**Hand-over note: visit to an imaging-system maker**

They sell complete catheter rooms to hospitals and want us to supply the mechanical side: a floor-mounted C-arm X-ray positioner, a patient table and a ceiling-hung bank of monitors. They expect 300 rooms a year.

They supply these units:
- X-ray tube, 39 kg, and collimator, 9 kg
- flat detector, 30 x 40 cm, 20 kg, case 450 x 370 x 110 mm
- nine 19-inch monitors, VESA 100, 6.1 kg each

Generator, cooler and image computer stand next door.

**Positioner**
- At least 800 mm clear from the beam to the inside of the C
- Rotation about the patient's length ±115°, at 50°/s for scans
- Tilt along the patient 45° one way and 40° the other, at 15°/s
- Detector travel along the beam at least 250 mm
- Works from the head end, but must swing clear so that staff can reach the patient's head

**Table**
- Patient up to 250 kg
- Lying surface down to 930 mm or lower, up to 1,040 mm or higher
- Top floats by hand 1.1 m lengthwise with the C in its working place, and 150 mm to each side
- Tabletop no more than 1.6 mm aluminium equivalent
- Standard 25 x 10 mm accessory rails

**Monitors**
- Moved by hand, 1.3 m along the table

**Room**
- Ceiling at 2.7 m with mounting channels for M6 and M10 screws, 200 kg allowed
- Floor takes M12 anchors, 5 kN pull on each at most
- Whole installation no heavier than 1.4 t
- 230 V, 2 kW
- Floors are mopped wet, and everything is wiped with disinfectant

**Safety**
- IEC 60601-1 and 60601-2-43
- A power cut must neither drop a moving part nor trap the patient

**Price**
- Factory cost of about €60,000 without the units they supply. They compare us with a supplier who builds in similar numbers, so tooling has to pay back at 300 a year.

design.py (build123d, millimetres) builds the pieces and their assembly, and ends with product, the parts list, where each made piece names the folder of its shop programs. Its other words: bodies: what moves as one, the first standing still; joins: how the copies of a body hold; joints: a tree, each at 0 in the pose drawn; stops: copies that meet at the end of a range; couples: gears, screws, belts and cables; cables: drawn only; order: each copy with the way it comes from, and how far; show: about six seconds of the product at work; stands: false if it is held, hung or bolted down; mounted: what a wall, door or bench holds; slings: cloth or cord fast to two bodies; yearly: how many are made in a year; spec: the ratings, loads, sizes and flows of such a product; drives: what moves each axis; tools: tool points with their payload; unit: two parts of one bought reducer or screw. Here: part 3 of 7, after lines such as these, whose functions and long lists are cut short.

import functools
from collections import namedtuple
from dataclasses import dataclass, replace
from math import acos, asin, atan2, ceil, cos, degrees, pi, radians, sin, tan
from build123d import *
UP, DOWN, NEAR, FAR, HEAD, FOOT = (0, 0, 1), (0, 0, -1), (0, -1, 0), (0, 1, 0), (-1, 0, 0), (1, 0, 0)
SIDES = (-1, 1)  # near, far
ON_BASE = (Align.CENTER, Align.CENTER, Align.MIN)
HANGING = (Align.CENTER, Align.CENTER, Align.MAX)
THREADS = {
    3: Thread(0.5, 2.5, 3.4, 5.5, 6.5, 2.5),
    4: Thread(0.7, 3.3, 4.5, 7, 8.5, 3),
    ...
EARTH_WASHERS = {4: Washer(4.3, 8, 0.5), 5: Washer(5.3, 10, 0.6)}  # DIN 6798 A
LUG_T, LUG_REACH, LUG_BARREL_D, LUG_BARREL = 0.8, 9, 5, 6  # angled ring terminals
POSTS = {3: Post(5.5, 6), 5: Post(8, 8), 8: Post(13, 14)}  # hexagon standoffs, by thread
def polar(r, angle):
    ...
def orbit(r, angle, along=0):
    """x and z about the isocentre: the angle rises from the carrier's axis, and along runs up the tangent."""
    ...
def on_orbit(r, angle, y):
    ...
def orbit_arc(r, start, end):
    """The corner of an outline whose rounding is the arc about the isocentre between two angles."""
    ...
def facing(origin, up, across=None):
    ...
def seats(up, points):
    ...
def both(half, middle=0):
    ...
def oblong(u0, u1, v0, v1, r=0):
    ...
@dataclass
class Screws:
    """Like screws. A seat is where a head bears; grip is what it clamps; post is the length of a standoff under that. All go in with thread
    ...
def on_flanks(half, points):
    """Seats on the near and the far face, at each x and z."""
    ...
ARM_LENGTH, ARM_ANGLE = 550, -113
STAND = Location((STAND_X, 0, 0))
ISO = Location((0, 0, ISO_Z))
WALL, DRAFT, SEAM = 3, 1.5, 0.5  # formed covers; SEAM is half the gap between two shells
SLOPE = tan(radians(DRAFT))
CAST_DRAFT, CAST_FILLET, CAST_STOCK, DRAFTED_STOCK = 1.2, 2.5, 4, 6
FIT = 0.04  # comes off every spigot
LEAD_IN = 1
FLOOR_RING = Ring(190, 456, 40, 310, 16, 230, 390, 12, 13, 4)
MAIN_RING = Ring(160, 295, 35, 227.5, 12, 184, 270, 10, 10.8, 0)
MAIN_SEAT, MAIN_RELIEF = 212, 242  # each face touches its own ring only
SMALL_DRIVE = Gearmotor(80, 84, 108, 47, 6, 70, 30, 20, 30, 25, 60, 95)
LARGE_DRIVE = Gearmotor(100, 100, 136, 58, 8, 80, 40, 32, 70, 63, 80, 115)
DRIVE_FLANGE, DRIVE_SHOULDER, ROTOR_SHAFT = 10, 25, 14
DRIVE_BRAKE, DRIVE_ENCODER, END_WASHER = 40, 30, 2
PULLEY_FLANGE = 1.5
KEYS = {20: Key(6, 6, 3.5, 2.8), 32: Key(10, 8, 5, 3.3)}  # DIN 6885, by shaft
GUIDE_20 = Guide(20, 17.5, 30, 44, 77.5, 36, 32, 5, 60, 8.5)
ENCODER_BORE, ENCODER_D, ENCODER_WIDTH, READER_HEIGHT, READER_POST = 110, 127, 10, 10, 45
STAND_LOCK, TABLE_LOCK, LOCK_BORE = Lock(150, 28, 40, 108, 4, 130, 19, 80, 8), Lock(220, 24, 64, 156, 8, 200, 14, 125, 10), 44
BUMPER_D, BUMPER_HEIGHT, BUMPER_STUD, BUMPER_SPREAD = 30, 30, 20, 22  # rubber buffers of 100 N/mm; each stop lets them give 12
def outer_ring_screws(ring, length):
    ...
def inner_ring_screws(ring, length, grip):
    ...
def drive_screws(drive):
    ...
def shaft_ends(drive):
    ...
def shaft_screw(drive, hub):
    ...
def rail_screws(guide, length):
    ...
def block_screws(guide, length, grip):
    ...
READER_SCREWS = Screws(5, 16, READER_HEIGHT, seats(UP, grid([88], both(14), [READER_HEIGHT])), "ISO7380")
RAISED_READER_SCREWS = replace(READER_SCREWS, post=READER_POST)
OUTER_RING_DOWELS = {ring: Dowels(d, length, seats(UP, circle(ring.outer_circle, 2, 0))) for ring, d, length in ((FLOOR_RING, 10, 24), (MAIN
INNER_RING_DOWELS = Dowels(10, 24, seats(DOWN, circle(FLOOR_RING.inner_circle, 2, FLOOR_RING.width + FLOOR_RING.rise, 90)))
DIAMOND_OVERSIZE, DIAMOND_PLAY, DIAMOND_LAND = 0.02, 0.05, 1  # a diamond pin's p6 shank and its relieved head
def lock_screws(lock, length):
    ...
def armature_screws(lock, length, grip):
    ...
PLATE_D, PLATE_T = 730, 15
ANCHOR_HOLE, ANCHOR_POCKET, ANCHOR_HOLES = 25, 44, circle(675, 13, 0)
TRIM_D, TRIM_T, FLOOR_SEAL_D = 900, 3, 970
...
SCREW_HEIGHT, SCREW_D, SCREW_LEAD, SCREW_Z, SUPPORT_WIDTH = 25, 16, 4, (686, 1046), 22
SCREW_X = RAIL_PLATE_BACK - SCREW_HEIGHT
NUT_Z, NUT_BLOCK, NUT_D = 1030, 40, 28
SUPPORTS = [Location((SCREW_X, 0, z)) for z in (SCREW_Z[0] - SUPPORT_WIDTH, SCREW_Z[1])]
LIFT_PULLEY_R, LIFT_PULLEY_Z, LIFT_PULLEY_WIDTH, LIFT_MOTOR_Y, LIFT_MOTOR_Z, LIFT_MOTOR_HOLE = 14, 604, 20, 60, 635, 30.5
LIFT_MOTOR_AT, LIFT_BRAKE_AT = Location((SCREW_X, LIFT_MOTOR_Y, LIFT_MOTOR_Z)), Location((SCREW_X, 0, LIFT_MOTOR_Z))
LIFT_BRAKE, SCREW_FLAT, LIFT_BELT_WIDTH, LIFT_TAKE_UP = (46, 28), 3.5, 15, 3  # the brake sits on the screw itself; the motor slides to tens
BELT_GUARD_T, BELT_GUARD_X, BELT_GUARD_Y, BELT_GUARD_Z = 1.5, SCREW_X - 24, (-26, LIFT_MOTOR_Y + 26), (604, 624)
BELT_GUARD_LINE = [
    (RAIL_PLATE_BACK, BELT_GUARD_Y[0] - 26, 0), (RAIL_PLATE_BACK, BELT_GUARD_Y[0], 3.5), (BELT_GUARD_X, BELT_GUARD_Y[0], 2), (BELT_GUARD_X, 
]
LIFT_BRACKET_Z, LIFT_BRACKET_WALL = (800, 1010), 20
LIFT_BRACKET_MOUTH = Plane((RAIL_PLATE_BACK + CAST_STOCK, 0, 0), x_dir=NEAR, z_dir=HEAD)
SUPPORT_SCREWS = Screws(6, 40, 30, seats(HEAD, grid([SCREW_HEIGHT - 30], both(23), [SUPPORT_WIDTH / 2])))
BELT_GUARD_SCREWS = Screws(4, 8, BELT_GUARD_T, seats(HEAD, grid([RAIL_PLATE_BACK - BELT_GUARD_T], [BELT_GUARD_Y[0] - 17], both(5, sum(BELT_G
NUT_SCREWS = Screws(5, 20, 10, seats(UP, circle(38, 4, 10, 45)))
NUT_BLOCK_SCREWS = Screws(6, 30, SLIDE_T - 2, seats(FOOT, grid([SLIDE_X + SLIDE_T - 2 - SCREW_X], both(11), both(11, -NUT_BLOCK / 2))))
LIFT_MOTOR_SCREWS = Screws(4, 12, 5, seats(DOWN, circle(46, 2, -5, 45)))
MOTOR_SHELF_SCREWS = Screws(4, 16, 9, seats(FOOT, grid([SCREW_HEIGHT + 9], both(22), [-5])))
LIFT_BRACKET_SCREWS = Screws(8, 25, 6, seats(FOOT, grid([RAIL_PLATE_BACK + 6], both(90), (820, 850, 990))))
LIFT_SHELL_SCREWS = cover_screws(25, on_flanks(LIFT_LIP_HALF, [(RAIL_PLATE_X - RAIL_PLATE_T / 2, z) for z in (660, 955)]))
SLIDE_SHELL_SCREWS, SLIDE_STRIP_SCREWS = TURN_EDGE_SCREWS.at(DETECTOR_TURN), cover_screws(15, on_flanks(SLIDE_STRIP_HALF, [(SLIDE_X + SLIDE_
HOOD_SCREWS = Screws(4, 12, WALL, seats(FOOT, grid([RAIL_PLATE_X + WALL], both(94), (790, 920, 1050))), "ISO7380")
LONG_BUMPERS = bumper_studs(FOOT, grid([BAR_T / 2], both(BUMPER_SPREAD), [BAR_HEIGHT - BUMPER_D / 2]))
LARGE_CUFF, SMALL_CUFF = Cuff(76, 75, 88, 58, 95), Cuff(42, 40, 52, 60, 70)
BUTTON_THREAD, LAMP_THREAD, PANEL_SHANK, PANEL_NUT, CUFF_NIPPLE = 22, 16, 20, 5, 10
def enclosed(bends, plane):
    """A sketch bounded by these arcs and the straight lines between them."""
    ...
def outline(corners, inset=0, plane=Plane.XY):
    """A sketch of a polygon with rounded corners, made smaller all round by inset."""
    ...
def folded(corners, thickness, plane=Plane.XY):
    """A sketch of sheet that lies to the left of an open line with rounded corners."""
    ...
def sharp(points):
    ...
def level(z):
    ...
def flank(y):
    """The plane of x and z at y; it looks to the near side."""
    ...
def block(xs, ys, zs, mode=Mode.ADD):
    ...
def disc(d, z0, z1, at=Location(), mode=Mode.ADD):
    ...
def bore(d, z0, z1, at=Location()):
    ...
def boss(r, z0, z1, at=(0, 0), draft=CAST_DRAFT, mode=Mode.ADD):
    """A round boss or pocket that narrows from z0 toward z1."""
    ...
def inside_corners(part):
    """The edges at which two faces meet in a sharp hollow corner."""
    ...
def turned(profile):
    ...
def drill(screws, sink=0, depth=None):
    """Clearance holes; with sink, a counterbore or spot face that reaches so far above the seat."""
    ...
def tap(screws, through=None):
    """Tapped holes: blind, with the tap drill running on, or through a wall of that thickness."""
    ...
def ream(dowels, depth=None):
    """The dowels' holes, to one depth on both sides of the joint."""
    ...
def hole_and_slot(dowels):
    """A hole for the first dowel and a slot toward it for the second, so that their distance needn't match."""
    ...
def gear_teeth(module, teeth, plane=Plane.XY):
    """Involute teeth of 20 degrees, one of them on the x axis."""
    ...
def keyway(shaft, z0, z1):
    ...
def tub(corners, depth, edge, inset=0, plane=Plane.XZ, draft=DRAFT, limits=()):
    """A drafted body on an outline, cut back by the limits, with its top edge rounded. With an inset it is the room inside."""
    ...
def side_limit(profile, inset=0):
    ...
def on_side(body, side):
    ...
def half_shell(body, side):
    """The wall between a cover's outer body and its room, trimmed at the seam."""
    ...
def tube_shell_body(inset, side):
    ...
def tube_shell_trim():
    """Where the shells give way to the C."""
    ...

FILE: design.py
def make_tube_shell(side):
    with BuildPart() as shell:
        half_shell(tube_shell_body, side)
        extrude(outline(tube_shell_trim(), plane=Plane.XZ), TUBE_TRIM_HALF, both=True, mode=Mode.SUBTRACT)
        for slot in (BELT_SLOT, HEEL_SLOT):
            extrude(outline(slot, plane=Plane.XZ), C_HALF, both=True, mode=Mode.SUBTRACT)
        bore(TURN_OPENING, TUBE_ROOF - 8, TUBE_ROOF + 1)
        drill(TUBE_SHELL_SCREWS)
        drill(NOSE_SCREWS)
        drill(WEDGE_SCREWS)
    return shell.part


@functools.cache
def lift_shell_body(inset, side):
    with BuildPart() as body:
        add(tub(LIFT_SIDE, LIFT_HALF, LIFT_EDGE, inset, draft=LIFT_DRAFT))
        split(bisect_by=Plane.YZ.offset(RAIL_PLATE_X), keep=Keep.BOTTOM)
        add(tub(LIFT_LIP, LIFT_LIP_HALF, 6, inset))
        add(tub(LIFT_COLLAR, LIFT_COLLAR_HALF, 6, inset))
        if side > 0:
            add(tub(CUFF_PAD, LIFT_LIP_HALF, 5, inset))
    return on_side(body.part, side)


def make_lift_shell(side):
    with BuildPart() as shell:
        half_shell(lift_shell_body, side)
        extrude(outline(LIFT_MOUTH, plane=Plane.XZ), LIFT_MOUTH_HALF, both=True, mode=Mode.SUBTRACT)
        extrude(outline(LIFT_NOTCH, plane=Plane.XZ), LIFT_NOTCH_HALF, both=True, mode=Mode.SUBTRACT)
        drill(LIFT_SHELL_SCREWS)
        if side > 0:
            bore(LARGE_CUFF.thread + 1, -5, 1, LIFT_CUFF)
            bore(SMALL_CUFF.thread + 1, -5, 1, LOOP_CUFFS[0])
    return shell.part


@functools.cache
def lift_hood_body(inset):
    return tub(HOOD_OUTLINE, HOOD_DEPTH, 6, inset, Plane.YZ.offset(RAIL_PLATE_X))


def make_lift_hood():
    with BuildPart() as hood:
        add(lift_hood_body(0))
        block((RAIL_PLATE_X, RAIL_PLATE_X + WALL), both(HOOD_FLANGE), HOOD_Z)
        add(lift_hood_body(WALL), mode=Mode.SUBTRACT)
        split(bisect_by=level(HOOD_Z[0]))
        drill(HOOD_SCREWS)
    return hood.part


@functools.cache
def slide_shell_body(inset, side):
    (low, high), ring, top = DRUM_Z, DRUM_R - DRUM_STEP[0], DRUM_Z[1] + DRUM_STEP[1]
    with BuildPart() as body:
        with BuildSketch(Plane.YZ):
            add(outline([(-20, low - 22, 0), (DRUM_R, low - 12, 8), (DRUM_R, high - 2, 5), (ring, high + 2, 2), (ring, top, 5), (-20, top + 10, 0)], inset))
            split(bisect_by=Plane.YZ)
        revolve(axis=Axis.Z)
        split(bisect_by=Plane.XZ)
        add(tub(SLIDE_SIDE, SLIDE_COVER_HALF, 8, inset))
        add(tub(SLIDE_STRIP, SLIDE_STRIP_HALF, 5, inset))
    return on_side(body.part, side)


def make_slide_shell(side):
    with BuildPart() as shell:
        half_shell(slide_shell_body, side)
        split(bisect_by=Plane.YZ.offset(SLIDE_REAR))
        split(bisect_by=level(DRUM_Z[0]))
        split(bisect_by=level(LIFT_TOP), keep=Keep.BOTTOM)
        drill(SLIDE_SHELL_SCREWS)
        drill(SLIDE_STRIP_SCREWS)
        if side > 0:
            bore(SMALL_CUFF.thread + 1, -5, 1, LOOP_CUFFS[1])
    return shell.part


@functools.cache
def collimator_cover_body(inset):
    with BuildPart() as body:
        add(tub(COLLIMATOR_BODY, COLLIMATOR_TOP - COLLIMATOR_SKIRT, 6, inset, level(COLLIMATOR_SKIRT)))
        add(tub(COLLIMATOR_ENDS, COLLIMATOR_STEP - COLLIMATOR_SKIRT, 14, inset, level(COLLIMATOR_SKIRT)))
    return body.part


def make_collimator_cover():
    with BuildPart() as cover:
        add(collimator_cover_body(0))
        add(collimator_cover_body(WALL), mode=Mode.SUBTRACT)
        extrude(outline(COLLIMATOR_WINDOW, plane=level(COLLIMATOR_TOP)), -5, mode=Mode.SUBTRACT)
        drill(COLLIMATOR_COVER_SCREWS)
    return cover.part


def pan_body(pan, inset):
    return tub(pan.outline, pan.depth, pan.edge, inset, Plane.XY)


def formed_pan(pan):
    add(pan_body(pan, 0))
    add(pan_body(pan, WALL), mode=Mode.SUBTRACT)


def make_collimator_cap():
    with BuildPart() as cap:
        formed_pan(CAP_PAN)
    return cap.part


def make_detector_shell():
    with BuildPart() as shell:
        formed_pan(SHELL_PAN)
        bore(DETECTOR_NECK, DETECTOR_SHELL - 5, DETECTOR_SHELL + 1)
        drill(DETECTOR_SHELL_SCREWS.at(Pos(0, 0, -DETECTOR_RIM)))
        for key in ROCKER_KEYS + ROUND_KEYS:
            bore(TAIL_HOLE, -5, 1, Pos(0, 0, -DETECTOR_RIM) * key)
    return shell.part


def make_detector_guard():
    with BuildPart() as guard:
        formed_pan(GUARD_PAN)
        bore(TAIL_HOLE, -5, 1, GUARD_AT.inverse() * GRID_LATCH)
    return guard.part


def make_hose_peg():
    with BuildPart() as peg:
        turned(PEG_PROFILE)
        tap(PEG_SCREWS)
    return peg.part


# ---------------------------------------------------------------- standard parts and bought units


def make_jack_screw():
    with BuildPart() as screw:
        with BuildSketch():
            RegularPolygon(JACK_HEAD[0] / 2, 6, major_radius=False, rotation=30)
        extrude(amount=JACK_HEAD[1])
        disc(JACK_SCREWS.d, -JACK_SCREWS.length, 0)
    return screw.part


@functools.cache
def make_screw(standard, d, length):
    thread = THREADS[d]
    height, key = (d, thread.key) if standard == "ISO4762" else (0.55 * d, d - 2)
    with BuildPart() as screw:
        if standard == "ISO4762":
            turned([(0, -length), (d, -length), (d, 0), (thread.head, 0), (thread.head, d, d / 10), (0, d)])
        else:
            revolve(outline([(0, -length, 0), (d / 2, -length, 0), (d / 2, 0, 0), (0.95 * d, 0, 0), (0.8 * d, height, d / 2), (0, height, 0)], plane=Plane.XZ), Axis.Z)
        with BuildSketch(level(height)):
            RegularPolygon(key / 2, 6, major_radius=False)
        extrude(amount=-height / 2, mode=Mode.SUBTRACT)
    return screw.part


@functools.cache
def make_standoff(d, length):
    across, stud = POSTS[d]
    with BuildPart() as standoff:
        with BuildSketch():
            RegularPolygon(across / 2, 6, major_radius=False)
        extrude(amount=length)
        disc(d, -stud, 0)
        bore(d, length - min(10, length - 2), length)
    return standoff.part


@functools.cache
def make_panel_nut(d):
    with BuildPart() as nut:
        with BuildSketch():
            RegularPolygon(0.55 * d + 1.5, 6, major_radius=False)
            Circle(d / 2, mode=Mode.SUBTRACT)
        extrude(amount=-PANEL_NUT)
    return nut.part


def make_anchor(height):
    """What stands above the floor of an M12 anchor with its insulating bush, washer and nut."""
    with BuildPart() as anchor:
        disc(ANCHOR_HOLE - 0.2, 0, height)
        disc(37, height, height + 3)
        with BuildSketch(level(height + 3)):
            RegularPolygon(9.5, 6, major_radius=False)
        extrude(amount=10)
        disc(12, height, height + 16)
    return anchor.part


def raceway(ring, gap):
    middle, half = (ring.width + ring.rise) / 2, 0.28 * ring.width
    return [(ring.race + gap, middle - half), (ring.race + gap + 2 * half, middle), (ring.race + gap, middle + half)]


@functools.cache
def make_outer_ring(ring):
    with BuildPart() as outer:
        if ring is FLOOR_RING:
            extrude(gear_teeth(SWIVEL_MODULE, SWIVEL_TEETH), ring.width)
            bore(ring.outer - 30, 0, ring.width)
        rim = ring.outer - 20 * (ring is FLOOR_RING)
        turned([(ring.race + 0.04, 0), *raceway(ring, 0.04), (ring.race + 0.04, ring.width), (rim, ring.width, LEAD_IN), (rim, 0, LEAD_IN)])
        drill(outer_ring_screws(ring, 0), sink=ring.sink)
        if ring in OUTER_RING_DOWELS:
            hole_and_slot(OUTER_RING_DOWELS[ring])
    return outer.part


@functools.cache
def make_inner_ring(ring):
    top = ring.width + ring.rise
    with BuildPart() as inner:
        turned([(ring.race, ring.rise), *raceway(ring, 0), (ring.race, top), (ring.bore, top, LEAD_IN), (ring.bore, ring.rise, LEAD_IN)])
        tap(inner_ring_screws(ring, 0, 0), through=ring.width)
        if ring is FLOOR_RING:
            hole_and_slot(INNER_RING_DOWELS)
    return inner.part


def motor_axis(drive):
    return facing((drive.box / 2, 0, drive.depth / 2 + 4), FOOT, UP)


@functools.cache
def make_gearbox(drive):
    with BuildPart() as gearbox:
        extrude(outline(oblong(*both(drive.flange / 2) * 2, 6)), DRIVE_FLANGE)
        extrude(outline(oblong(*both(drive.box / 2) * 2, 8)), drive.depth)
        disc(drive.pilot - FIT, -5, 0)
        bore(drive.journal + FIT, -5, drive.depth if drive.twin else drive.depth - 10)
        bore(drive.box - 16, drive.depth / 2 - 10, drive.depth / 2 + 18)
        bore(ROTOR_SHAFT + FIT, -12, 0, motor_axis(drive))
        drill(drive_screws(drive))
        if drive.twin:
            tap(ORBIT_READER_SCREWS.at(ORBIT_READER_AT))
    return gearbox.part


@functools.cache
def make_gearbox_shaft(drive):
    with BuildPart() as shaft:
        disc(drive.journal, -DRIVE_SHOULDER, drive.twin + DRIVE_SHOULDER if drive.twin else drive.depth - 11)
        disc(drive.box - 18, drive.depth / 2 - 10 + FIT, drive.depth / 2 + 18 - FIT)  # output wheel and slip clutch
        for end in shaft_ends(drive):
            disc(drive.shaft, -DRIVE_SHOULDER - drive.shaft_length, -DRIVE_SHOULDER, end)
            add(end * make_key(drive), mode=Mode.SUBTRACT)
            tap(shaft_screw(drive, drive.shaft_length).at(end))
    return shaft.part


@functools.cache
def make_key(drive):
    size = KEYS[drive.shaft]
    with BuildPart() as key:
        with BuildSketch(Plane((drive.shaft / 2 - size.seat, 0, -DRIVE_SHOULDER - drive.shaft_length / 2), x_dir=UP, z_dir=FOOT)):
            SlotOverall(drive.key, size.width)
        extrude(amount=size.height)
    return key.part


def make_washer(size):
    with BuildPart() as washer:
        disc(size.d, -size.t, 0)
        bore(size.bore, -size.t, 0)
    return washer.part


def make_earth_lug(d):
    eye = EARTH_WASHERS[d]
    with BuildPart() as lug:
        disc(eye.d, -LUG_T, 0)
        block((0, LUG_REACH), both(2), (-LUG_T, 0))
        disc(LUG_BARREL_D, -LUG_T, LUG_BARREL, Pos(LUG_REACH, 0))
        bore(eye.bore, -LUG_T, 0)
    return lug.part


def make_cap_nut():
    with BuildPart() as nut:
        with BuildSketch():
            RegularPolygon(4, 6, major_radius=False)
        extrude(amount=4)
        disc(7.6, 0, 10)
        fillet(nut.edges().sort_by(Axis.Z)[-1], 3.5)
        Cylinder(2.5, 6, align=ON_BASE, mode=Mode.SUBTRACT)
    return nut.part


def make_grommet(size):
    ribs, flange = size.hole + size.tight, size.hole + 6
    with BuildPart() as grommet:
        turned([(size.bore, -7), (ribs, -7, LEAD_IN), (ribs, 0), (flange, 0), (flange, 2), (size.bore, 2, LEAD_IN)])
    return grommet.part


def make_bumper():
    stud = LONG_BUMPERS.d
    with BuildPart() as bumper:
        turned([(0, -BUMPER_STUD), (stud, -BUMPER_STUD), (stud, 0), (BUMPER_D, 0), (BUMPER_D, BUMPER_HEIGHT, 2), (0, BUMPER_HEIGHT)])
    return bumper.part


def make_end_washer():
    with BuildPart() as washer:
        disc(40, -END_WASHER, 0)
        bore(6.4, -END_WASHER, 0)
    return washer.part


@functools.cache
def make_stator(drive):
    axis = motor_axis(drive)
    with BuildPart() as stator:
        extrude(outline(oblong(*both(drive.motor / 2) * 2, 8), plane=Plane(axis)), drive.motor_length)
        bore(ROTOR_SHAFT + FIT, 0, drive.motor_length, axis)
        bore(drive.motor / 2 + 1, 15, drive.motor_length - 15, axis)
    return stator.part


@functools.cache
def make_rotor(drive):
    axis = motor_axis(drive)
    with BuildPart() as rotor:
        disc(ROTOR_SHAFT, -8.5, drive.motor_length + DRIVE_BRAKE + 10, axis)
        disc(drive.motor / 2, 15 + FIT, drive.motor_length - 15 - FIT, axis)
    return rotor.part


@functools.cache
def make_motor_brake(drive):
    axis = motor_axis(drive) * Pos(0, 0, drive.motor_length)
    with BuildPart() as brake:
        extrude(outline(oblong(*both(drive.motor / 2) * 2, 14), plane=Plane(axis)), DRIVE_BRAKE)
        bore(ROTOR_SHAFT + 1, 0, DRIVE_BRAKE, axis)
    return brake.part


@functools.cache
def make_motor_encoder(drive):
    axis = motor_axis(drive) * Pos(0, 0, drive.motor_length + DRIVE_BRAKE)
    with BuildPart() as encoder:
        disc(drive.motor - 6, 0, DRIVE_ENCODER, axis)
        disc(16, -15, 0, motor_socket(drive))  # one keyed plug for motor, brake and encoder
        bore(ROTOR_SHAFT + 1, 0, 11, axis)
    return encoder.part


def motor_socket(drive):
    return motor_axis(drive) * facing((0, -drive.motor / 2 - 6, drive.motor_length + DRIVE_BRAKE + DRIVE_ENCODER / 2), NEAR)


def pulley_teeth(r, teeth, width, groove, plane=Plane.XY):
    with BuildSketch(plane) as section:
        Circle(r)
        with PolarLocations(r, teeth):
            Circle(groove, mode=Mode.SUBTRACT)
    extrude(section.sketch, width)


def pulley_flanges(r, width, lanes=1):
    for k in range(lanes + 1):
        disc(2 * r, 0, PULLEY_FLANGE, Pos(0, 0, k * (width - PULLEY_FLANGE) / lanes))


def make_keyed_pulley(r, teeth, width, shaft, lanes=1):
    with BuildPart() as pulley:
        pulley_teeth(r, teeth, width, 2.6)
        pulley_flanges(r + 4, width, lanes)
        bore(shaft, 0, width)
        keyway(shaft, 0, width)
    return pulley.part


def make_belt(large, small, centres, width, thickness):
    """An endless belt round a wheel at the origin and another on the x axis; its teeth are left off."""
    lean = 90 - degrees(asin((large - small) / centres))
    with BuildPart() as belt:
        for more, mode in ((thickness, Mode.ADD), (0, Mode.SUBTRACT)):
            first = tuple(Vector(polar(large + more, angle)) for angle in (lean, 180, -lean))
            second = tuple(Vector(polar(small + more, angle)) + (centres, 0) for angle in (-lean, 0, lean))
            extrude(enclosed([first, second], Plane.XY), width, mode=mode)
    return belt.part


def make_encoder_ring(outside=ENCODER_D, inside=ENCODER_BORE):
    with BuildPart() as ring:
        disc(outside, 0, ENCODER_WIDTH)
        bore(inside, 0, ENCODER_WIDTH)
    return ring.part


def make_encoder_reader():
    with BuildPart() as reader:
        block((ENCODER_D / 2 + 0.5, 96), both(21), (0, READER_HEIGHT))
        drill(READER_SCREWS)
    return reader.part


def make_orbit_reader():
    reach, width, height = ORBIT_READER
    with BuildPart() as reader:
        block((ORBIT_RING_D / 2 + 0.5, reach), both(width / 2), (0, height))
        drill(ORBIT_READER_SCREWS, sink=height)
    return reader.part


def make_lock_body(lock):
    with BuildPart() as body:
        turned([(LOCK_BORE, 0), (lock.d - FIT, 0, LEAD_IN), (lock.d - FIT, lock.body, LEAD_IN), (LOCK_BORE, lock.body)])
        drill(lock_screws(lock, 0), sink=lock.body)
    return body.part


def make_lock_armature(lock):
    with BuildPart() as armature:
        turned([(LOCK_BORE, lock.body), (lock.hub, lock.body), (lock.hub, lock.height, LEAD_IN), (LOCK_BORE, lock.height)])
        tap(armature_screws(lock, 0, 0), through=lock.height - lock.body)
    return armature.part


def rail_section(guide, play=0):
    half, top = guide.width / 2, guide.rail_height
    side = [(half, 0), (half, top - 13), (half - 3, top - 10), (half - 3, top - 8), (half, top - 5), (half, top)]
    return outline(sharp(side + [(-y, z) for y, z in reversed(side)]), -play, Plane.YZ)


@functools.cache
def make_rail(guide, length):
    with BuildPart() as rail:
        extrude(rail_section(guide), length / 2, both=True)
        drill(rail_screws(guide, length), sink=guide.sink)
    return rail.part

@functools.cache
def make_rail_block(guide):
    with BuildPart() as carriage:
        block(both(guide.block_length / 2 - 13), both(guide.block_width / 2), (5, guide.height))
        block(both(guide.block_length / 2), both(guide.block_width / 2 - 1), (5, guide.height - 1))
        extrude(rail_section(guide, 0.02), guide.block_length, both=True, mode=Mode.SUBTRACT)
        tap(block_screws(guide, 0, 0), through=9)
    return carriage.part


@functools.cache
def make_stud_roller(size):
    top = size.collar + size.width
    with BuildPart() as roller:
        disc(size.d, size.collar, top, Pos(size.throw, 0))
        chamfer(roller.edges().filter_by(GeomType.CIRCLE), 0.5)
        turned([(0, -ROLLER_STUD), (STUD_D, -ROLLER_STUD), (STUD_D, -CHEEK_T), (STUD_D - FIT / 2, -CHEEK_T), (STUD_D - FIT / 2, 0), (22, 0), (22, size.collar), (0, size.collar)])
        with BuildSketch(level(-ROLLER_STUD)):
            RegularPolygon(3, 6, major_radius=False)
        extrude(amount=6, mode=Mode.SUBTRACT)
    return roller.part


def make_stud_washer():
    with BuildPart() as washer:
        disc(STUD_WASHER.d, 0, STUD_WASHER.t)
        bore(STUD_WASHER.bore, 0, STUD_WASHER.t)
    return washer.part


def make_stud_nut():
    across, height = STUD_NUT
    with BuildPart() as nut:
        with BuildSketch():
            RegularPolygon(across / 2, 6, major_radius=False)
            Circle(STUD_D / 2, mode=Mode.SUBTRACT)
        extrude(amount=height)
    return nut.part


def make_side_roller():
    with BuildPart() as roller:
        turned([(10, 0.5), (30, 0.5, 0.6), (30, SIDE_ROLLER_WIDTH - 0.5, 0.6), (10, SIDE_ROLLER_WIDTH - 0.5)])
        turned([(10, 0), (23, 0), (23, SIDE_ROLLER_WIDTH), (10, SIDE_ROLLER_WIDTH)])  # inner ring and side plates
    return roller.part


@functools.cache
def make_dowel(d, length):
    with BuildPart() as pin:
        turned([(0, 0), (d, 0, LEAD_IN), (d, length, LEAD_IN), (0, length)])
    return pin.part


@functools.cache
def make_diamond_pin(d, length):
    shank, head, half = d + DIAMOND_OVERSIZE, d - DIAMOND_PLAY, length / 2
    with BuildPart() as pin:
        turned([(0, 0), (shank, 0, LEAD_IN), (shank, half), (head, half), (head, length, LEAD_IN), (0, length)])
        for side in SIDES:
            flanks = [(DIAMOND_LAND / 2, d / 2), (0.3 * d, 0), (DIAMOND_LAND / 2, -d / 2), (d, -d / 2), (d, d / 2)]
            extrude(outline(sharp([(side * x, y) for x, y in flanks]), plane=level(half)), half, dir=UP, mode=Mode.SUBTRACT)
    return pin.part


@functools.cache
def make_module(module):
    with BuildPart() as unit:
        block(both(module.width / 2), both(module.height / 2), (0, module.depth - 10))
        block(both(10), both(module.height / 2 + 13), (0, 2))
        for y in both(module.height / 4):
            block(both(10), both(14, y), (0, module.depth))  # plug-in terminals
        for k in range(-2, 3):
            block((module.width / 2 - 4, module.width / 2), both(module.height / 2), both(3, module.depth / 2 + 12 * k), Mode.SUBTRACT)
        drill(module_screws(module))
    return unit.part


@functools.cache
def make_cuff(cuff):
    """An elbow for corrugated hose: its thread goes through a cover, and the hose leaves along x."""
    outlet = facing((0, 0, cuff.stand), FOOT)
    with BuildPart() as elbow:
        revolve(outline([(0, 0, 0), (cuff.body / 2 + 3, 0, 0), (cuff.body / 2 + 3, cuff.stand + cuff.body / 2 + 3, cuff.body / 2 - 2), (0, cuff.stand + cuff.body / 2 + 3, 0)], plane=Plane.XZ), Axis.Z)
        disc(cuff.body + 16, 0, 5)
        disc(cuff.thread, -CUFF_NIPPLE, 0)
        disc(cuff.body, 0, cuff.reach, outlet)
        disc(cuff.body + 6, cuff.reach - 14, cuff.reach, outlet)
        bore(cuff.thread - 8, -CUFF_NIPPLE, cuff.stand)
        bore(cuff.hose + 1, -8, cuff.reach, outlet)
    return elbow.part


def make_ceiling_outlet():
    with BuildPart() as outlet:
        turned([(LARGE_CUFF.hose + 1, 0), (170, 0), (170, 10, 2), (100, 10), (100, 120, 4), (LARGE_CUFF.hose + 1, 120)])
    return outlet.part


def make_panel_part(thread, above):
    """A lamp, button or joystick that goes through a panel and is held by a ring nut."""
    with BuildPart() as part:
        turned([(0, -PANEL_SHANK), (thread, -PANEL_SHANK), (thread, 0), *above])
    return part.part


def make_touch_panel():
    with BuildPart() as panel:
        extrude(outline(oblong(*both(95), *both(40), 5)), 5)
        disc(BUTTON_THREAD, -PANEL_SHANK, 0)
    return panel.part


def make_safety_edge(corners, groove_z):
    groove = outline(corners, 0.5, level(groove_z)) - outline(corners, WALL - 0.5, level(groove_z))
    with BuildPart() as edge:
        extrude(outline(corners, -3), GUARD_HEIGHT)
        chamfer(edge.edges().filter_by(Plane.XY), 2.5)
        extrude(outline(corners, 9), GUARD_HEIGHT, mode=Mode.SUBTRACT)
        extrude(groove, EDGE_GRIP, dir=UP, mode=Mode.SUBTRACT)
    return edge.part


def make_membrane_key(length, width):
    with BuildPart() as key:
        extrude(outline(oblong(*both(length / 2), *both(width / 2), min(6, width / 2 - 1))), 1.5)
    return key.part


# ---------------------------------------------------------------- axis 1


def make_floor_plate():
    with BuildPart() as plate:
        disc(PLATE_D, 0, PLATE_T)
        for spot in ANCHOR_HOLES:
            bore(ANCHOR_HOLE, 0, PLATE_T, Pos(spot))
        tap(FLOOR_RING_SCREWS, through=PLATE_T)
        tap(STUB_SCREWS, through=PLATE_T)
        ream(FLOOR_RING_DOWELS, PLATE_T)
        ream(STUB_DOWELS, PLATE_T)
    return plate.part


def make_floor_trim():
    with BuildPart() as trim:
        disc(TRIM_D, 0, TRIM_T)
        bore(PLATE_D + 0.2, 0, TRIM_T)
    return trim.part


def make_floor_seal():
    with BuildPart() as seal:
        turned([(TRIM_D + FIT, 0), (FLOOR_SEAL_D, 0), (FLOOR_SEAL_D, 1.5), (TRIM_D + 6, TRIM_T + 2), (TRIM_D + FIT, TRIM_T + 2)])
    return seal.part


def make_encoder_stub():
    with BuildPart() as stub:
        turned(STUB_PROFILE)
        drill(STUB_SCREWS)
        ream(STUB_DOWELS, STUB_FLOOR - PLATE_T)
    return stub.part


def swivel_arm_core():
    with BuildPart() as core:
        boss(MAIN_RELIEF / 2, ARM_UNDER, ARM_WEB - 25, (ARM_LENGTH, 0))
        fillet(core.edges().sort_by(Axis.Z)[-1], 10)
    return core.part


@functools.cache
def swivel_arm_casting():
    pivot, top = (ARM_LENGTH, 0), ARM_TOP + CAST_STOCK
    with BuildPart() as casting:
        extrude(outline(ARM_BODY, plane=level(ARM_UNDER)), ARM_RIM - ARM_UNDER, taper=CAST_DRAFT)
        add(tub(ARM_POCKET, ARM_RIM - ARM_FLOOR + ARM_WALL, ARM_WALL + 5, ARM_WALL, Plane((0, 0, ARM_RIM), x_dir=FOOT, z_dir=DOWN), CAST_DRAFT), mode=Mode.SUBTRACT)
        for rib in ARM_RIBS:
            extrude(outline(rib, plane=level(ARM_UNDER)), ARM_RIB - ARM_UNDER, taper=CAST_DRAFT)
        boss(ARM_PAD_R, ARM_UNDER, ARM_PAD + CAST_STOCK)
        with BuildSketch(level(ARM_UNDER)):  # lugs for the cover
            add(outline(ARM_SKIRT, WALL + FIT + (ARM_UNDER - SKIRT_Z) * SLOPE))
            add(outline(oblong(*both(15, ARM_LUG_X), *both(DISC_R))), mode=Mode.INTERSECT)
        extrude(amount=45, taper=DRAFT)
        boss(ARM_SEAT_R, ARM_UNDER, ARM_SEAT - CAST_STOCK)
        extrude(outline(ARM_DRIVE_PAD, plane=level(ARM_UNDER)), ARM_PAD + CAST_STOCK - ARM_UNDER, taper=CAST_DRAFT)
        boss(ARM_BOSS_R, ARM_UNDER, top, pivot)
        boss(MAIN_RELIEF / 2, top, ARM_WEB - 3, pivot, mode=Mode.SUBTRACT)
        add(swivel_arm_core(), mode=Mode.SUBTRACT)
        boss(LOCK_PAD_R, ARM_WEB - 3, ARM_WEB + CAST_STOCK, pivot)
        boss(LOCK_BORE / 2, ARM_WEB + CAST_STOCK, ARM_UNDER, pivot, mode=Mode.SUBTRACT)
        for z in (ARM_PAD + CAST_STOCK, ARM_SEAT - CAST_STOCK):
            boss(ENCODER_D / 2 + 4, ARM_UNDER, z, draft=-CAST_DRAFT, mode=Mode.SUBTRACT)
    return casting.part


def make_swivel_arm():
    with BuildPart() as arm:
        add(swivel_arm_casting())
        split(bisect_by=level(ARM_TOP), keep=Keep.BOTTOM)
        split(bisect_by=level(ARM_SEAT))
        bore(2 * ARM_PAD_R + 2, ARM_PAD, ARM_PAD + CAST_STOCK)
        extrude(outline(ARM_DRIVE_PAD, -1, level(ARM_PAD)), CAST_STOCK, mode=Mode.SUBTRACT)
        bore(2 * LOCK_PAD_R + 2, 0, CAST_STOCK, STAND_LOCK_AT)
        bore(SMALL_DRIVE.pilot, -30, 0, SWIVEL_DRIVE)
        bore(CABLE_HOLE, ARM_UNDER, ARM_FLOOR, Pos(ARM_CABLE_X, 0))
        bore(LEAD_HOLE, ARM_WEB - 26, ARM_WEB, Pos(LOCK_LEAD_X, 0))
        for spot in ARM_TOOLING:
            bore(TOOLING_HOLE, ARM_UNDER - ARM_FLOOR, 0, Pos(spot))
        for pin in ARM_PINS:
            bore(STOP_PIN_D, 0, ARM_BOSS_R - ARM_PIN_R, pin)
        drill(ARM_SCREWS)
        ream(ARM_DOWELS, ARM_PAD - ARM_SEAT)
        ream(STAND_RING_DOWELS)
        tap(STAND_RING_SCREWS)
        tap(drive_screws(SMALL_DRIVE).at(SWIVEL_DRIVE), through=25)
        for screws in (ARM_COVER_SCREWS, ARM_SIDE_SCREWS, READER_SCREWS.at(SWIVEL_ENCODER), STAND_LOCK_SCREWS, RAISED_READER_SCREWS.at(STAND_ENCODER)):
            tap(screws)
    return arm.part


def make_swivel_pinion():
    with BuildPart() as pinion:
        extrude(gear_teeth(SWIVEL_MODULE, PINION_TEETH), PINION_WIDTH)
        bore(SMALL_DRIVE.shaft, 0, PINION_WIDTH)
        keyway(SMALL_DRIVE.shaft, 0, PINION_WIDTH)
    return pinion.part


# ---------------------------------------------------------------- axes 2 and 3


def make_stop_dog():
    """Each end lies flat against its pin."""
    apex = STOP_PIN_D / 2 / sin(radians(DOG_HALF_ANGLE))
    run, rise = polar(DOG_D, DOG_HALF_ANGLE)
    with BuildPart() as dog:
        extrude(outline(sharp([(apex, 0), (apex + run, -rise), (apex + run, rise)])), -DOG_T)
        disc(DOG_D, -DOG_T, 0, mode=Mode.INTERSECT)
        bore(DOG_BORE, -DOG_T, 0)
        drill(DOG_SCREWS)
    return dog.part


def make_stand_hub():
    with BuildPart() as hub:
        turned(HUB_PROFILE)
        drill(HUB_RING_SCREWS)
        drill(HUB_FRAME_SCREWS, sink=12)
        drill(HUB_LOCK_SCREWS, sink=30)
    return hub.part


def stand_frame_core():
    room = oblong(*both(FRAME_HALF - FRAME_WALL), FRAME_ROUGH_FOOT + FRAME_FOOT, FRAME_TOP - FRAME_WALL, 16)
    with BuildPart() as core:
        add(tub(room, 300, 8, 0, Plane.YZ.offset(FRAME_PARTING), CAST_DRAFT, [side_limit(FRAME_FRONT, FRAME_WALL)]))
        for z in FRAME_RIBS:
            extrude(outline([(0, z - 9, 4), (140, z - 12, 0), (140, z + 12, 0), (0, z + 9, 4)], plane=Plane.XZ), FRAME_HALF, both=True, mode=Mode.SUBTRACT)
    return core.part


@functools.cache
def stand_frame_casting():
    walls = oblong(*both(FRAME_HALF), FRAME_ROUGH_FOOT, FRAME_TOP, 10)
    with BuildPart() as casting:
        add(tub(walls, 300, 0, 0, Plane.YZ.offset(FRAME_PARTING), CAST_DRAFT, [side_limit(FRAME_FRONT)]))
        add(stand_frame_core(), mode=Mode.SUBTRACT)
        with Locations(ROTATION_RING_AT * Pos(0, 0, FRAME_FACE - FRAME_PAD)):
            Cone(FRAME_PAD_R, FRAME_PAD_R - 1, FRAME_PAD - FRAME_FACE + CAST_STOCK, align=ON_BASE)
            Cone(MAIN_RELIEF / 2 - 1, MAIN_RELIEF / 2, FRAME_PAD - FRAME_FACE + CAST_STOCK, align=ON_BASE, mode=Mode.SUBTRACT)
            Cone(FRAME_BORE / 2, FRAME_BORE / 2 + 1, FRAME_WALL, align=HANGING, mode=Mode.SUBTRACT)
        extrude(outline(FRAME_WINDOW, plane=Plane((FRAME_BELLY, 0, 0), x_dir=NEAR, z_dir=HEAD)), 2 * FRAME_WALL, taper=2 * CAST_DRAFT, mode=Mode.SUBTRACT)
        fillet(inside_corners(casting.part), CAST_FILLET)
    return casting.part


def make_stand_frame():
    with BuildPart() as frame:
        add(stand_frame_casting())
        split(bisect_by=Plane.YZ.offset(FRAME_BACK))
        split(bisect_by=level(HUB_TOP))
        block((FRAME_PARTING, FRAME_BACK + FRAME_REBATE[0]), both(FRAME_HALF + CAST_STOCK), (FRAME_ROUGH_FOOT, HUB_TOP + FRAME_REBATE[1]), Mode.SUBTRACT)
        bore(MAIN_RING.outer, 0, CAST_STOCK, ROTATION_RING_AT)
        for seat in HUB_RING_SCREWS.seats:
            bore(THREADS[10].counterbore, 0, FRAME_FOOT, seat)
        bore(FRAME_FOOT_BORE, HUB_TOP, HUB_TOP + FRAME_FOOT)
        for place in seats(FOOT, FRAME_TOOLING):
            bore(TOOLING_HOLE, -FRAME_WALL - 4, 0, place)
        tap(HUB_FRAME_SCREWS)
        ream(ROTATION_RING_DOWELS)
        tap(JACK_BAR_SCREWS.at(JACK_BAR_AT))
        for screws in (ROTATION_RING_SCREWS, MOTOR_PLATE_SCREWS.at(ROTATION_DRIVE), TRAY_SCREWS, YOKE_SCREWS, STAND_FRONT_SCREWS, RAISED_READER_SCREWS.at(ROTATION_ENCODER)):
            tap(screws)
    return frame.part


def make_rotation_shaft():
    with BuildPart() as shaft:
        turned(SHAFT_PROFILE)
        drill(CARRIER_SCREWS)
        tap(WHEEL_SCREWS.at(Pos(0, 0, -SHAFT_TAIL)))
    return shaft.part


def make_rotation_wheel():
    with BuildPart() as wheel:
        pulley_teeth(WHEEL_R, WHEEL_TEETH, PULLEY_WIDTH, 2.6, level(-WHEEL_BACK))
        bore(2 * WHEEL_R - 30, 0, PULLEY_WIDTH)
        disc(124, 0, 4)
        bore(ENCODER_BORE, 0, 4)
        bore(2 * WHEEL_R - 30, -WHEEL_BACK, -WHEEL_SCREWS.grip)
        bore(SHAFT_BORE, -WHEEL_BACK, 0)
        drill(WHEEL_SCREWS)
    return wheel.part


def make_motor_plate():
    with BuildPart() as plate:
        extrude(outline(oblong(*both(MOTOR_PLATE_HALF), *both(FRAME_SCREW_Y + MOTOR_PLATE_EDGE), 8)), -MOTOR_PLATE_T)
        bore(LARGE_DRIVE.pilot + 0.5, -MOTOR_PLATE_T, 0)
        for mouth in MOTOR_PLATE_SCREWS.mouths:
            bore(MOTOR_PLATE_HOLE, 0, MOTOR_PLATE_T, mouth)  # the play lets the belts be tensioned
        tap(drive_screws(LARGE_DRIVE), through=MOTOR_PLATE_T)
    return plate.part


def make_jack_bar():
    with BuildPart() as bar:
        Box(JACK_BAR[0], 2 * FRAME_HALF, JACK_BAR[1], align=ON_BASE)
        drill(JACK_BAR_SCREWS)
        tap(JACK_SCREWS, through=JACK_BAR[1])
    return bar.part


def make_hose_yoke():
    with BuildPart() as yoke:
        extrude(folded(YOKE_LINE, YOKE_T, level(YOKE_Z[0])), YOKE_Z[1] - YOKE_Z[0], dir=UP)
        bore(LARGE_CUFF.thread + 1, -5, 1, STAND_CUFF)
        drill(YOKE_SCREWS)
        tap(STAND_SHELL_SCREWS, through=YOKE_T)
    return yoke.part


def make_board_tray():
    with BuildPart() as tray:
        extrude(outline(oblong(*both(FRAME_HALF), *TRAY_Z, 8), plane=Plane.YZ.offset(FRAME_BACK)), -TRAY_T)
        extrude(outline(oblong(*both(100), 503, 521, 8), plane=Plane.YZ.offset(FRAME_BACK)), -TRAY_T, mode=Mode.SUBTRACT)  # cable slot
        drill(TRAY_SCREWS)
        tap(STAND_MODULE_SCREWS, through=TRAY_T)
        tap(STAND_EARTH, through=TRAY_T)
        tap(BOARD_SCREWS.at(STAND_BOARD), through=TRAY_T)
    return tray.part


def make_motion_board():
    with BuildPart() as board:
        Box(*BOARD_SIZE, BOARD_T, align=ON_BASE)
        with Locations(*BOARD_HOLES):
            Hole(1.6)
    return board.part


# ---------------------------------------------------------------- axis 4


def drafted_both_ways(corners, parting, near, far):
    """An outline in x and z, drawn from the parting to both sides with the foundry's draft."""
    loft([outline(corners, abs(y - parting) * tan(radians(CAST_DRAFT)), flank(y)) for y in (near, parting, far)], ruled=True)


@functools.cache
def carrier_body_casting():
    with BuildPart() as casting:
        drafted_both_ways(CARRIER_WEB_OUTLINE, CARRIER_PARTING, *both(CARRIER_WEB, CARRIER_PARTING))
        drafted_both_ways(CARRIER_WALLS, CARRIER_PARTING, *both(CHEEK_Y + CAST_STOCK))
        extrude(outline(oblong(*both(SMALL_DRIVE.flange / 2 + 1) * 2, 8), plane=Plane(ORBIT_DRIVE).offset(-6)), 6 + CAST_STOCK, taper=CAST_DRAFT)
    return casting.part


def make_carrier_body():
    shaft = ISO.inverse() * STAND * SHAFT_AT
    with BuildPart() as body:
        add(carrier_body_casting())
        block((CARRIER_BACK, 0), both(CHEEK_Y), both(1000), Mode.INTERSECT)
        with Locations(ORBIT_DRIVE):
            Box(SMALL_DRIVE.flange + 4, SMALL_DRIVE.flange + 4, CAST_STOCK, align=ON_BASE, mode=Mode.SUBTRACT)
        bore(SMALL_DRIVE.pilot, -20, 0, ORBIT_DRIVE)
        bore(SHAFT_PILOT, SHAFT_FLANGE, SHAFT_FLANGE + 40, shaft)
        bore(CABLE_HOLE, -160, 130, Pos(CARRIER_CABLE_X, 0))
        drill(CARRIER_SCREWS.at(shaft), sink=12)
        tap(drive_screws(SMALL_DRIVE).at(ORBIT_DRIVE), through=20)
        tap(CHEEK_SCREWS)
        ream(CHEEK_DOWELS)
    return body.part


def roller_window(roller, inset=0):
    return outline(oblong(*both(21), *both(-SIDE_PIN_SEAT[0]), 4), inset, Plane(roller * Plane.YZ.location))


def make_carrier_cheek():
    def holes(d, spots):
        return Screws(d, 0, 0, seats(NEAR, [(x, -CHEEK_T / 2, z) for x, z in spots]))

    with BuildPart() as cheek:
        extrude(outline(CHEEK, plane=Plane.XZ), CHEEK_T / 2, both=True)
        split(bisect_by=Plane.YZ.offset(CARRIER_BACK + 1))
        for r, angle, d in ((LAMP_R, 0, CUFF_HOLE), (ORBIT_DRIVE_R, ORBIT_DRIVE_ANGLE, CUFF_HOLE)):
            bore(d, *both(CHEEK_T), facing(on_orbit(r, angle, 0), FAR))
        for roller in SIDE_ROLLERS:
            extrude(roller_window(roller), CHEEK_T, both=True, mode=Mode.SUBTRACT)
            bore(SIDE_PIN_HEAD, 0, 70, roller)
            bore(SIDE_PIN_TIP, SIDE_PIN_Z[0] - 2, 0, roller)
            bore(4, *both(CHEEK_T), roller * facing((0, 0, SIDE_SET_Z), FOOT))
        drill(holes(10, CHEEK_SPOTS), depth=CHEEK_T)
        drill(FINGER_GUARD_SCREWS.at(*FINGER_GUARDS[:2]).at(CHEEKS[0].inverse()))
        ream(holes(STUD_D, ROLLER_SPOTS + IDLER_SPOTS), CHEEK_T)
        ream(holes(CHEEK_DOWELS.d, CHEEK_DOWEL_SPOTS), CHEEK_T)
        tap(holes(5, CARRIER_COVER_SPOTS), through=CHEEK_T)
    return cheek.part


def make_finger_guard():
    with BuildPart() as guard:
        Box(*FINGER_GUARD, align=ON_BASE)
        tap(FINGER_GUARD_SCREWS)
    return guard.part


def make_side_roller_pin():
    low, high = SIDE_PIN_SEAT
    with BuildPart() as pin:
        turned(SIDE_PIN_PROFILE)
        with BuildSketch(level(low)), Locations((0, SIDE_PIN_THROW)):
            Circle(SIDE_PIN_HEAD)
            Circle(SIDE_PIN_SEAT_D / 2, mode=Mode.SUBTRACT)
        extrude(amount=high - low, mode=Mode.SUBTRACT)
        block(both(SIDE_PIN_SLOT / 2), both(SIDE_PIN_HEAD), (SIDE_PIN_Z[1] - SIDE_PIN_SLOT, SIDE_PIN_Z[1]), Mode.SUBTRACT)
    return pin.part


def tooth_grooves(teeth):
    with Locations(*on_flanks(ORBIT_BELT_Y - ORBIT_BELT_WIDTH / 2, teeth)):
        Cylinder(TOOTH_GROOVE / 2, C_HALF, align=ON_BASE, mode=Mode.SUBTRACT)


def radial(angle):
    """The plane of radius and y at an angle on the C."""
    return Plane((0, 0, 0), x_dir=on_orbit(1, angle, 0), z_dir=on_orbit(-1, angle + 90, 0))

def make_c_profile():
    with BuildPart() as profile:
        with BuildSketch(radial(C_BOTTOM)):
            add(outline(sharp(c_section())))
            add(outline(sharp(C_HOLLOW)), mode=Mode.SUBTRACT)
        revolve(axis=Axis.Y, revolution_arc=C_TOP - C_BOTTOM)
        bore(C_OUTLET, -2, 14, facing(on_orbit(C_INNER, C_PORT_ANGLE, 0), on_orbit(1, C_PORT_ANGLE, 0)))
        tap(C_END_SCREWS.at(*C_ENDS))
        tap(BUFFER_SCREWS.at(*STOP_BLOCKS), through=10)
        ream(C_END_DOWELS.at(*C_ENDS))
        tooth_grooves(CLAMPED_TEETH[0])
        tap(CLAMP_SCREWS.at(*CLAMPS[:2]))
        tap(WEDGE_BAR_SCREWS.at(WEDGE_BAR_AT))
    return profile.part


def make_running_wire(r, width):
    with BuildPart() as wire:
        with BuildSketch(radial(WIRE_ANGLES[0])):
            with Locations((r, 0)):
                Rectangle(WIRE_T, width)
        revolve(axis=Axis.Y, revolution_arc=WIRE_ANGLES[1] - WIRE_ANGLES[0])
    return wire.part


def make_flank_strip():
    with BuildPart() as strip:
        revolve(outline(oblong(*both(STRIP_HALF, C_MIDDLE), *both(STRIP_T / 2)), plane=radial(STRIP_ANGLES[1])), Axis.Y, STRIP_ANGLES[0] - STRIP_ANGLES[1])
    return strip.part


def make_end_buffer():
    with BuildPart() as buffer:
        extrude(outline(oblong(*both(BUFFER_HALF), *both(BUFFER_LENGTH / 2), 2)), BUFFER_T)
    return buffer.part


def make_stop_block():
    with BuildPart() as stop:
        Box(2 * BUFFER_HALF, STOP_BLOCK_LENGTH, BUFFER_T, align=ON_BASE)
        drill(BUFFER_SCREWS, sink=BUFFER_T)
    return stop.part


def make_orbit_belt():
    """The belt where it lies on the C and the tube bracket; only its clamped teeth are drawn."""
    start = CLAMP_ANGLE + degrees(CLAMP_LENGTH / 2 / C_OUTER)
    path = [(TUBE_END, CLAMP_Z + CLAMP_LENGTH / 2, 0), *BELT_TRACK[1:3], orbit_arc(C_OUTER, C_BOTTOM, 0), orbit_arc(C_OUTER, 0, start), (*orbit(C_OUTER, start), 0)]
    with BuildPart() as belt:
        with BuildSketch(Plane.XZ):
            add(folded(path, ORBIT_BELT_T))
            with Locations(*CLAMPED_TEETH[0], *CLAMPED_TEETH[1]):
                Circle(TOOTH_GROOVE / 2 - 0.2)
        extrude(amount=ORBIT_BELT_WIDTH / 2, both=True)
    return belt.part


def make_orbit_belt_loop():
    """The stretch of the same belt that the idlers lift off the C and lead round the drive pulley."""
    pulley, idler = Vector(ORBIT_DRIVE_R, 0), Vector(polar(IDLER_R, IDLER_SPREAD))
    toward = degrees(atan2(idler.Y, idler.X - pulley.X))
    leave = toward - degrees(acos((ORBIT_PULLEY_R + ORBIT_BELT_T + IDLER.d / 2) / (idler - pulley).length))

    def edge(on_pulley, on_idler):
        wrap = [idler + Vector(polar(on_idler, angle)) for angle in (180 + IDLER_SPREAD, 180 + (IDLER_SPREAD + leave) / 2, 180 + leave)]
        return [wrap, [pulley + Vector(polar(on_pulley, angle)) for angle in (leave, 0, -leave)], [Vector(p.X, -p.Y) for p in reversed(wrap)]]

    teeth, back = edge(ORBIT_PULLEY_R, IDLER.d / 2 + ORBIT_BELT_T), edge(ORBIT_PULLEY_R + ORBIT_BELT_T, IDLER.d / 2)
    plane = Plane((0, 0, 0), x_dir=on_orbit(1, ORBIT_DRIVE_ANGLE, 0), z_dir=NEAR)
    with BuildPart() as loop:
        extrude(enclosed(teeth + [bend[::-1] for bend in reversed(back)], plane), ORBIT_BELT_WIDTH / 2, both=True)
    return loop.part


def make_belt_clamp():
    with BuildPart() as clamp:
        block(CLAMP_X, both(CLAMP_LENGTH / 2), (0, CLAMP_T))
        block(both(CLAMP_SLOT / 2), both(CLAMP_LENGTH / 2), (0, ORBIT_BELT_T), Mode.SUBTRACT)
        drill(CLAMP_SCREWS)
    return clamp.part


@functools.cache
def tube_bracket_casting():
    with BuildPart() as casting:
        drafted_both_ways(TUBE_BRACKET, 0, *both(TUBE_BRACKET_HALF))
        drafted_both_ways(TUBE_BRACKET_WEB, 0, *both(9))
        fillet(inside_corners(casting.part), CAST_FILLET)
    return casting.part


def make_tube_bracket():
    with BuildPart() as bracket:
        add(tube_bracket_casting())
        split(bisect_by=Plane(C_ENDS[1]))
        block((-300, TUBE_DECK_END), both(100), (TUBE_DECK, 0), Mode.SUBTRACT)
        extrude(folded(BELT_TRACK, 2 * DRAFTED_STOCK, Plane.XZ), C_HALF, both=True, mode=Mode.SUBTRACT)
        for pad in FLANGE_PADS:
            extrude(outline(pad, plane=FLANGE_PAD_FLOOR), 100, mode=Mode.SUBTRACT)
        drill(C_END_SCREWS.at(C_ENDS[1]))
        drill(TUBE_SCREWS, sink=8)
        ream(C_END_DOWELS.at(C_ENDS[1]))
        tooth_grooves(CLAMPED_TEETH[1])
        tap(CLAMP_SCREWS.at(*CLAMPS[2:]))
        tap(NOSE_SCREWS)
    return bracket.part


def make_xray_tube():
    axis = facing((0, 0, TUBE_AXIS), FOOT)
    with BuildPart() as tube:
        disc(2 * TUBE_R, *TUBE_X, axis)
        fillet(tube.edges().filter_by(GeomType.CIRCLE), 20)
        block((-110, 140), both(60), (TUBE_DECK, TUBE_AXIS))
        block((-110, 120), both(92), (TUBE_PORT - 45, TUBE_PORT))
        for y in both(22):
            disc(36, TUBE_X[0] - TUBE_SOCKET, TUBE_X[0], Pos(0, y, 0) * axis)  # high-voltage sockets
            disc(14, TUBE_X[0] - TUBE_SOCKET, TUBE_X[0], Pos(0, y, 42) * axis)  # coolant nipples
        disc(24, 0, TUBE_SOCKET, STATOR_SOCKET)  # keyed socket of the anode's stator
        disc(14, 0, TUBE_SOCKET, SWITCH_SOCKET)  # keyed socket of the thermal and pressure switches
        bore(TURN_BORE, TUBE_PORT - 20, TUBE_PORT)
        for screws in (TUBE_SCREWS, TUBE_SHELL_SCREWS, TUBE_EARTH, TURN_BASE_SCREWS.at(COLLIMATOR_TURN)):
            tap(screws)
    return tube.part


def make_wedge_bar():
    with BuildPart() as bar:
        Box(2 * WEDGE_BAR_HALF, *WEDGE_BAR, align=ON_BASE)
        drill(WEDGE_BAR_SCREWS)
        tap(WEDGE_END_SCREWS)
    return bar.part


# ---------------------------------------------------------------- axis 5


def lift_bracket_core():
    low, high = LIFT_BRACKET_Z
    with BuildPart() as core:
        extrude(outline(oblong(*both(RAIL_PLATE_HALF - LIFT_BRACKET_WALL), low - 25, high + 25, 10), plane=LIFT_BRACKET_MOUTH), 230, taper=CAST_DRAFT)
        split(bisect_by=Plane(C_ENDS[0]).offset(C_END_SCREWS.grip + 2))
    return core.part


@functools.cache
def lift_bracket_casting():
    """A channel that opens toward the rail plate; its floor leans to meet the end of the C."""
    low, high = LIFT_BRACKET_Z
    profile = sharp([(-200, low - 5), (-260, low - 5), orbit(924, C_TOP, -CAST_STOCK), orbit(1019, C_TOP, -CAST_STOCK), orbit(1019, C_TOP, 120), (-260, high + 5), (-200, high + 5)])
    with BuildPart() as casting:
        add(tub(oblong(*both(RAIL_PLATE_HALF + 2), low, high, 6), 230, 0, 0, LIFT_BRACKET_MOUTH, CAST_DRAFT, [side_limit(profile)]))
        add(lift_bracket_core(), mode=Mode.SUBTRACT)
        fillet(inside_corners(casting.part), CAST_FILLET)
    return casting.part


def make_lift_bracket():
    with BuildPart() as bracket:
        add(lift_bracket_casting())
        split(bisect_by=Plane(C_ENDS[0]))
        split(bisect_by=Plane.YZ.offset(RAIL_PLATE_BACK), keep=Keep.BOTTOM)
        bore(C_PORT, 0, 25, C_ENDS[0])
        bore(SHAFT_BORE, -53, 0, LIFT_CUFF)
        drill(C_END_SCREWS.at(C_ENDS[0]), sink=3)
        ream(C_END_DOWELS.at(C_ENDS[0]))
        tap(LIFT_BRACKET_SCREWS)
    return bracket.part


def take_up_slot(seat, width):
    with BuildSketch(Plane(seat.position, x_dir=FAR, z_dir=FOOT)) as slot:
        SlotCenterToCenter(2 * LIFT_TAKE_UP, width)
    return slot.sketch


def make_rail_plate():
    face = Plane.YZ.offset(RAIL_PLATE_X)
    with BuildPart() as plate:
        extrude(outline(oblong(*both(RAIL_PLATE_HALF), *RAIL_PLATE_Z, 10), plane=face), -RAIL_PLATE_T)
        extrude(outline(oblong(*both(30), NUT_Z - NUT_BLOCK - LIFT_TRAVEL, NUT_Z, 8), plane=face), -RAIL_PLATE_T, mode=Mode.SUBTRACT)  # its ends stop the nut block
        drill(LIFT_BRACKET_SCREWS, sink=10)
        tap(BELT_GUARD_SCREWS, through=RAIL_PLATE_T)
        tap(HOOD_SCREWS, through=RAIL_PLATE_T)
        drill(MOTOR_SHELF_SCREWS.at(LIFT_BRAKE_AT), sink=7)
        for seat in MOTOR_SHELF_SCREWS.at(LIFT_MOTOR_AT).seats:
            extrude(take_up_slot(seat, THREADS[4].clearance), -RAIL_PLATE_T, mode=Mode.SUBTRACT)
            extrude(take_up_slot(seat, THREADS[4].counterbore), RAIL_PLATE_T, mode=Mode.SUBTRACT)
        tap(rail_screws(GUIDE_20, LIFT_RAIL_LENGTH).at(*LIFT_RAILS), through=RAIL_PLATE_T)
        tap(SUPPORT_SCREWS.at(*SUPPORTS), through=RAIL_PLATE_T)
        tap(LIFT_SHELL_SCREWS)
    return plate.part


def make_belt_guard():
    with BuildPart() as guard:
        extrude(folded(BELT_GUARD_LINE, BELT_GUARD_T, level(BELT_GUARD_Z[0])), BELT_GUARD_Z[1] - BELT_GUARD_Z[0], dir=UP)
        drill(BELT_GUARD_SCREWS)
    return guard.part


def make_ball_screw():
    with BuildPart() as screw:
        disc(SCREW_D, SCREW_Z[0], SCREW_Z[1] - 0.1)
        disc(12, SCREW_Z[0] - SUPPORT_WIDTH - 1, SCREW_Z[1] + SUPPORT_WIDTH)
        disc(8, LIFT_PULLEY_Z, SCREW_Z[0])
        block((SCREW_FLAT, 4), both(4), (LIFT_PULLEY_Z, LIFT_MOTOR_Z + 22), Mode.SUBTRACT)  # flat for the brake's disc
    return screw.part


def make_ball_nut():
    with BuildPart() as nut:
        disc(48, 0, 10)
        block(both(20), both(24), (0, 10), Mode.INTERSECT)
        disc(NUT_D - FIT, -NUT_BLOCK, 0)
        bore(SCREW_D, -NUT_BLOCK, 10)
        drill(NUT_SCREWS)
    return nut.part


def make_screw_support():
    with BuildPart() as support:
        block((SCREW_HEIGHT - 30, SCREW_HEIGHT), both(30), (0, SUPPORT_WIDTH))
        block((-18, 0), both(17), (0, SUPPORT_WIDTH))
        bore(12 + FIT, 0, SUPPORT_WIDTH)
        drill(SUPPORT_SCREWS)
    return support.part


def make_nut_block():
    with BuildPart() as nut_block:
        block((-22, SLIDE_X - SCREW_X), both(NUT_BLOCK / 2), (-NUT_BLOCK, 0))
        bore(NUT_D, -NUT_BLOCK, 0)
        tap(NUT_SCREWS)
        tap(NUT_BLOCK_SCREWS)
    return nut_block.part


def make_motor_shelf():
    with BuildPart() as shelf:
        extrude(outline(oblong(-24, SCREW_HEIGHT, *both(27), 2)), -10)
        bore(LIFT_MOTOR_HOLE, -10, 0)
        drill(LIFT_MOTOR_SCREWS, sink=5)
        tap(MOTOR_SHELF_SCREWS)
    return shelf.part


def make_lift_motor():
    with BuildPart() as motor:
        extrude(outline(oblong(*both(20) * 2, 3)), 110)
        disc(38, 110, 135)  # encoder, behind the brake
        disc(30, -2.5, 0)
        bore(8 + FIT, -3, 100)
        bore(21, 12, 70)
        tap(LIFT_MOTOR_SCREWS)
    return motor.part


def make_lift_rotor():
    with BuildPart() as rotor:
        disc(8, LIFT_PULLEY_Z - LIFT_MOTOR_Z, 99)
        disc(20, 12 + FIT, 70 - FIT)
    return rotor.part


def make_lift_brake():
    across, height = LIFT_BRAKE
    with BuildPart() as brake:
        extrude(outline(oblong(*both(across / 2) * 2, 4)), height)
        disc(30, -2.5, 0)
        bore(13, -3, height)
        bore(41, 14, 20)
        tap(LIFT_MOTOR_SCREWS)
    return brake.part
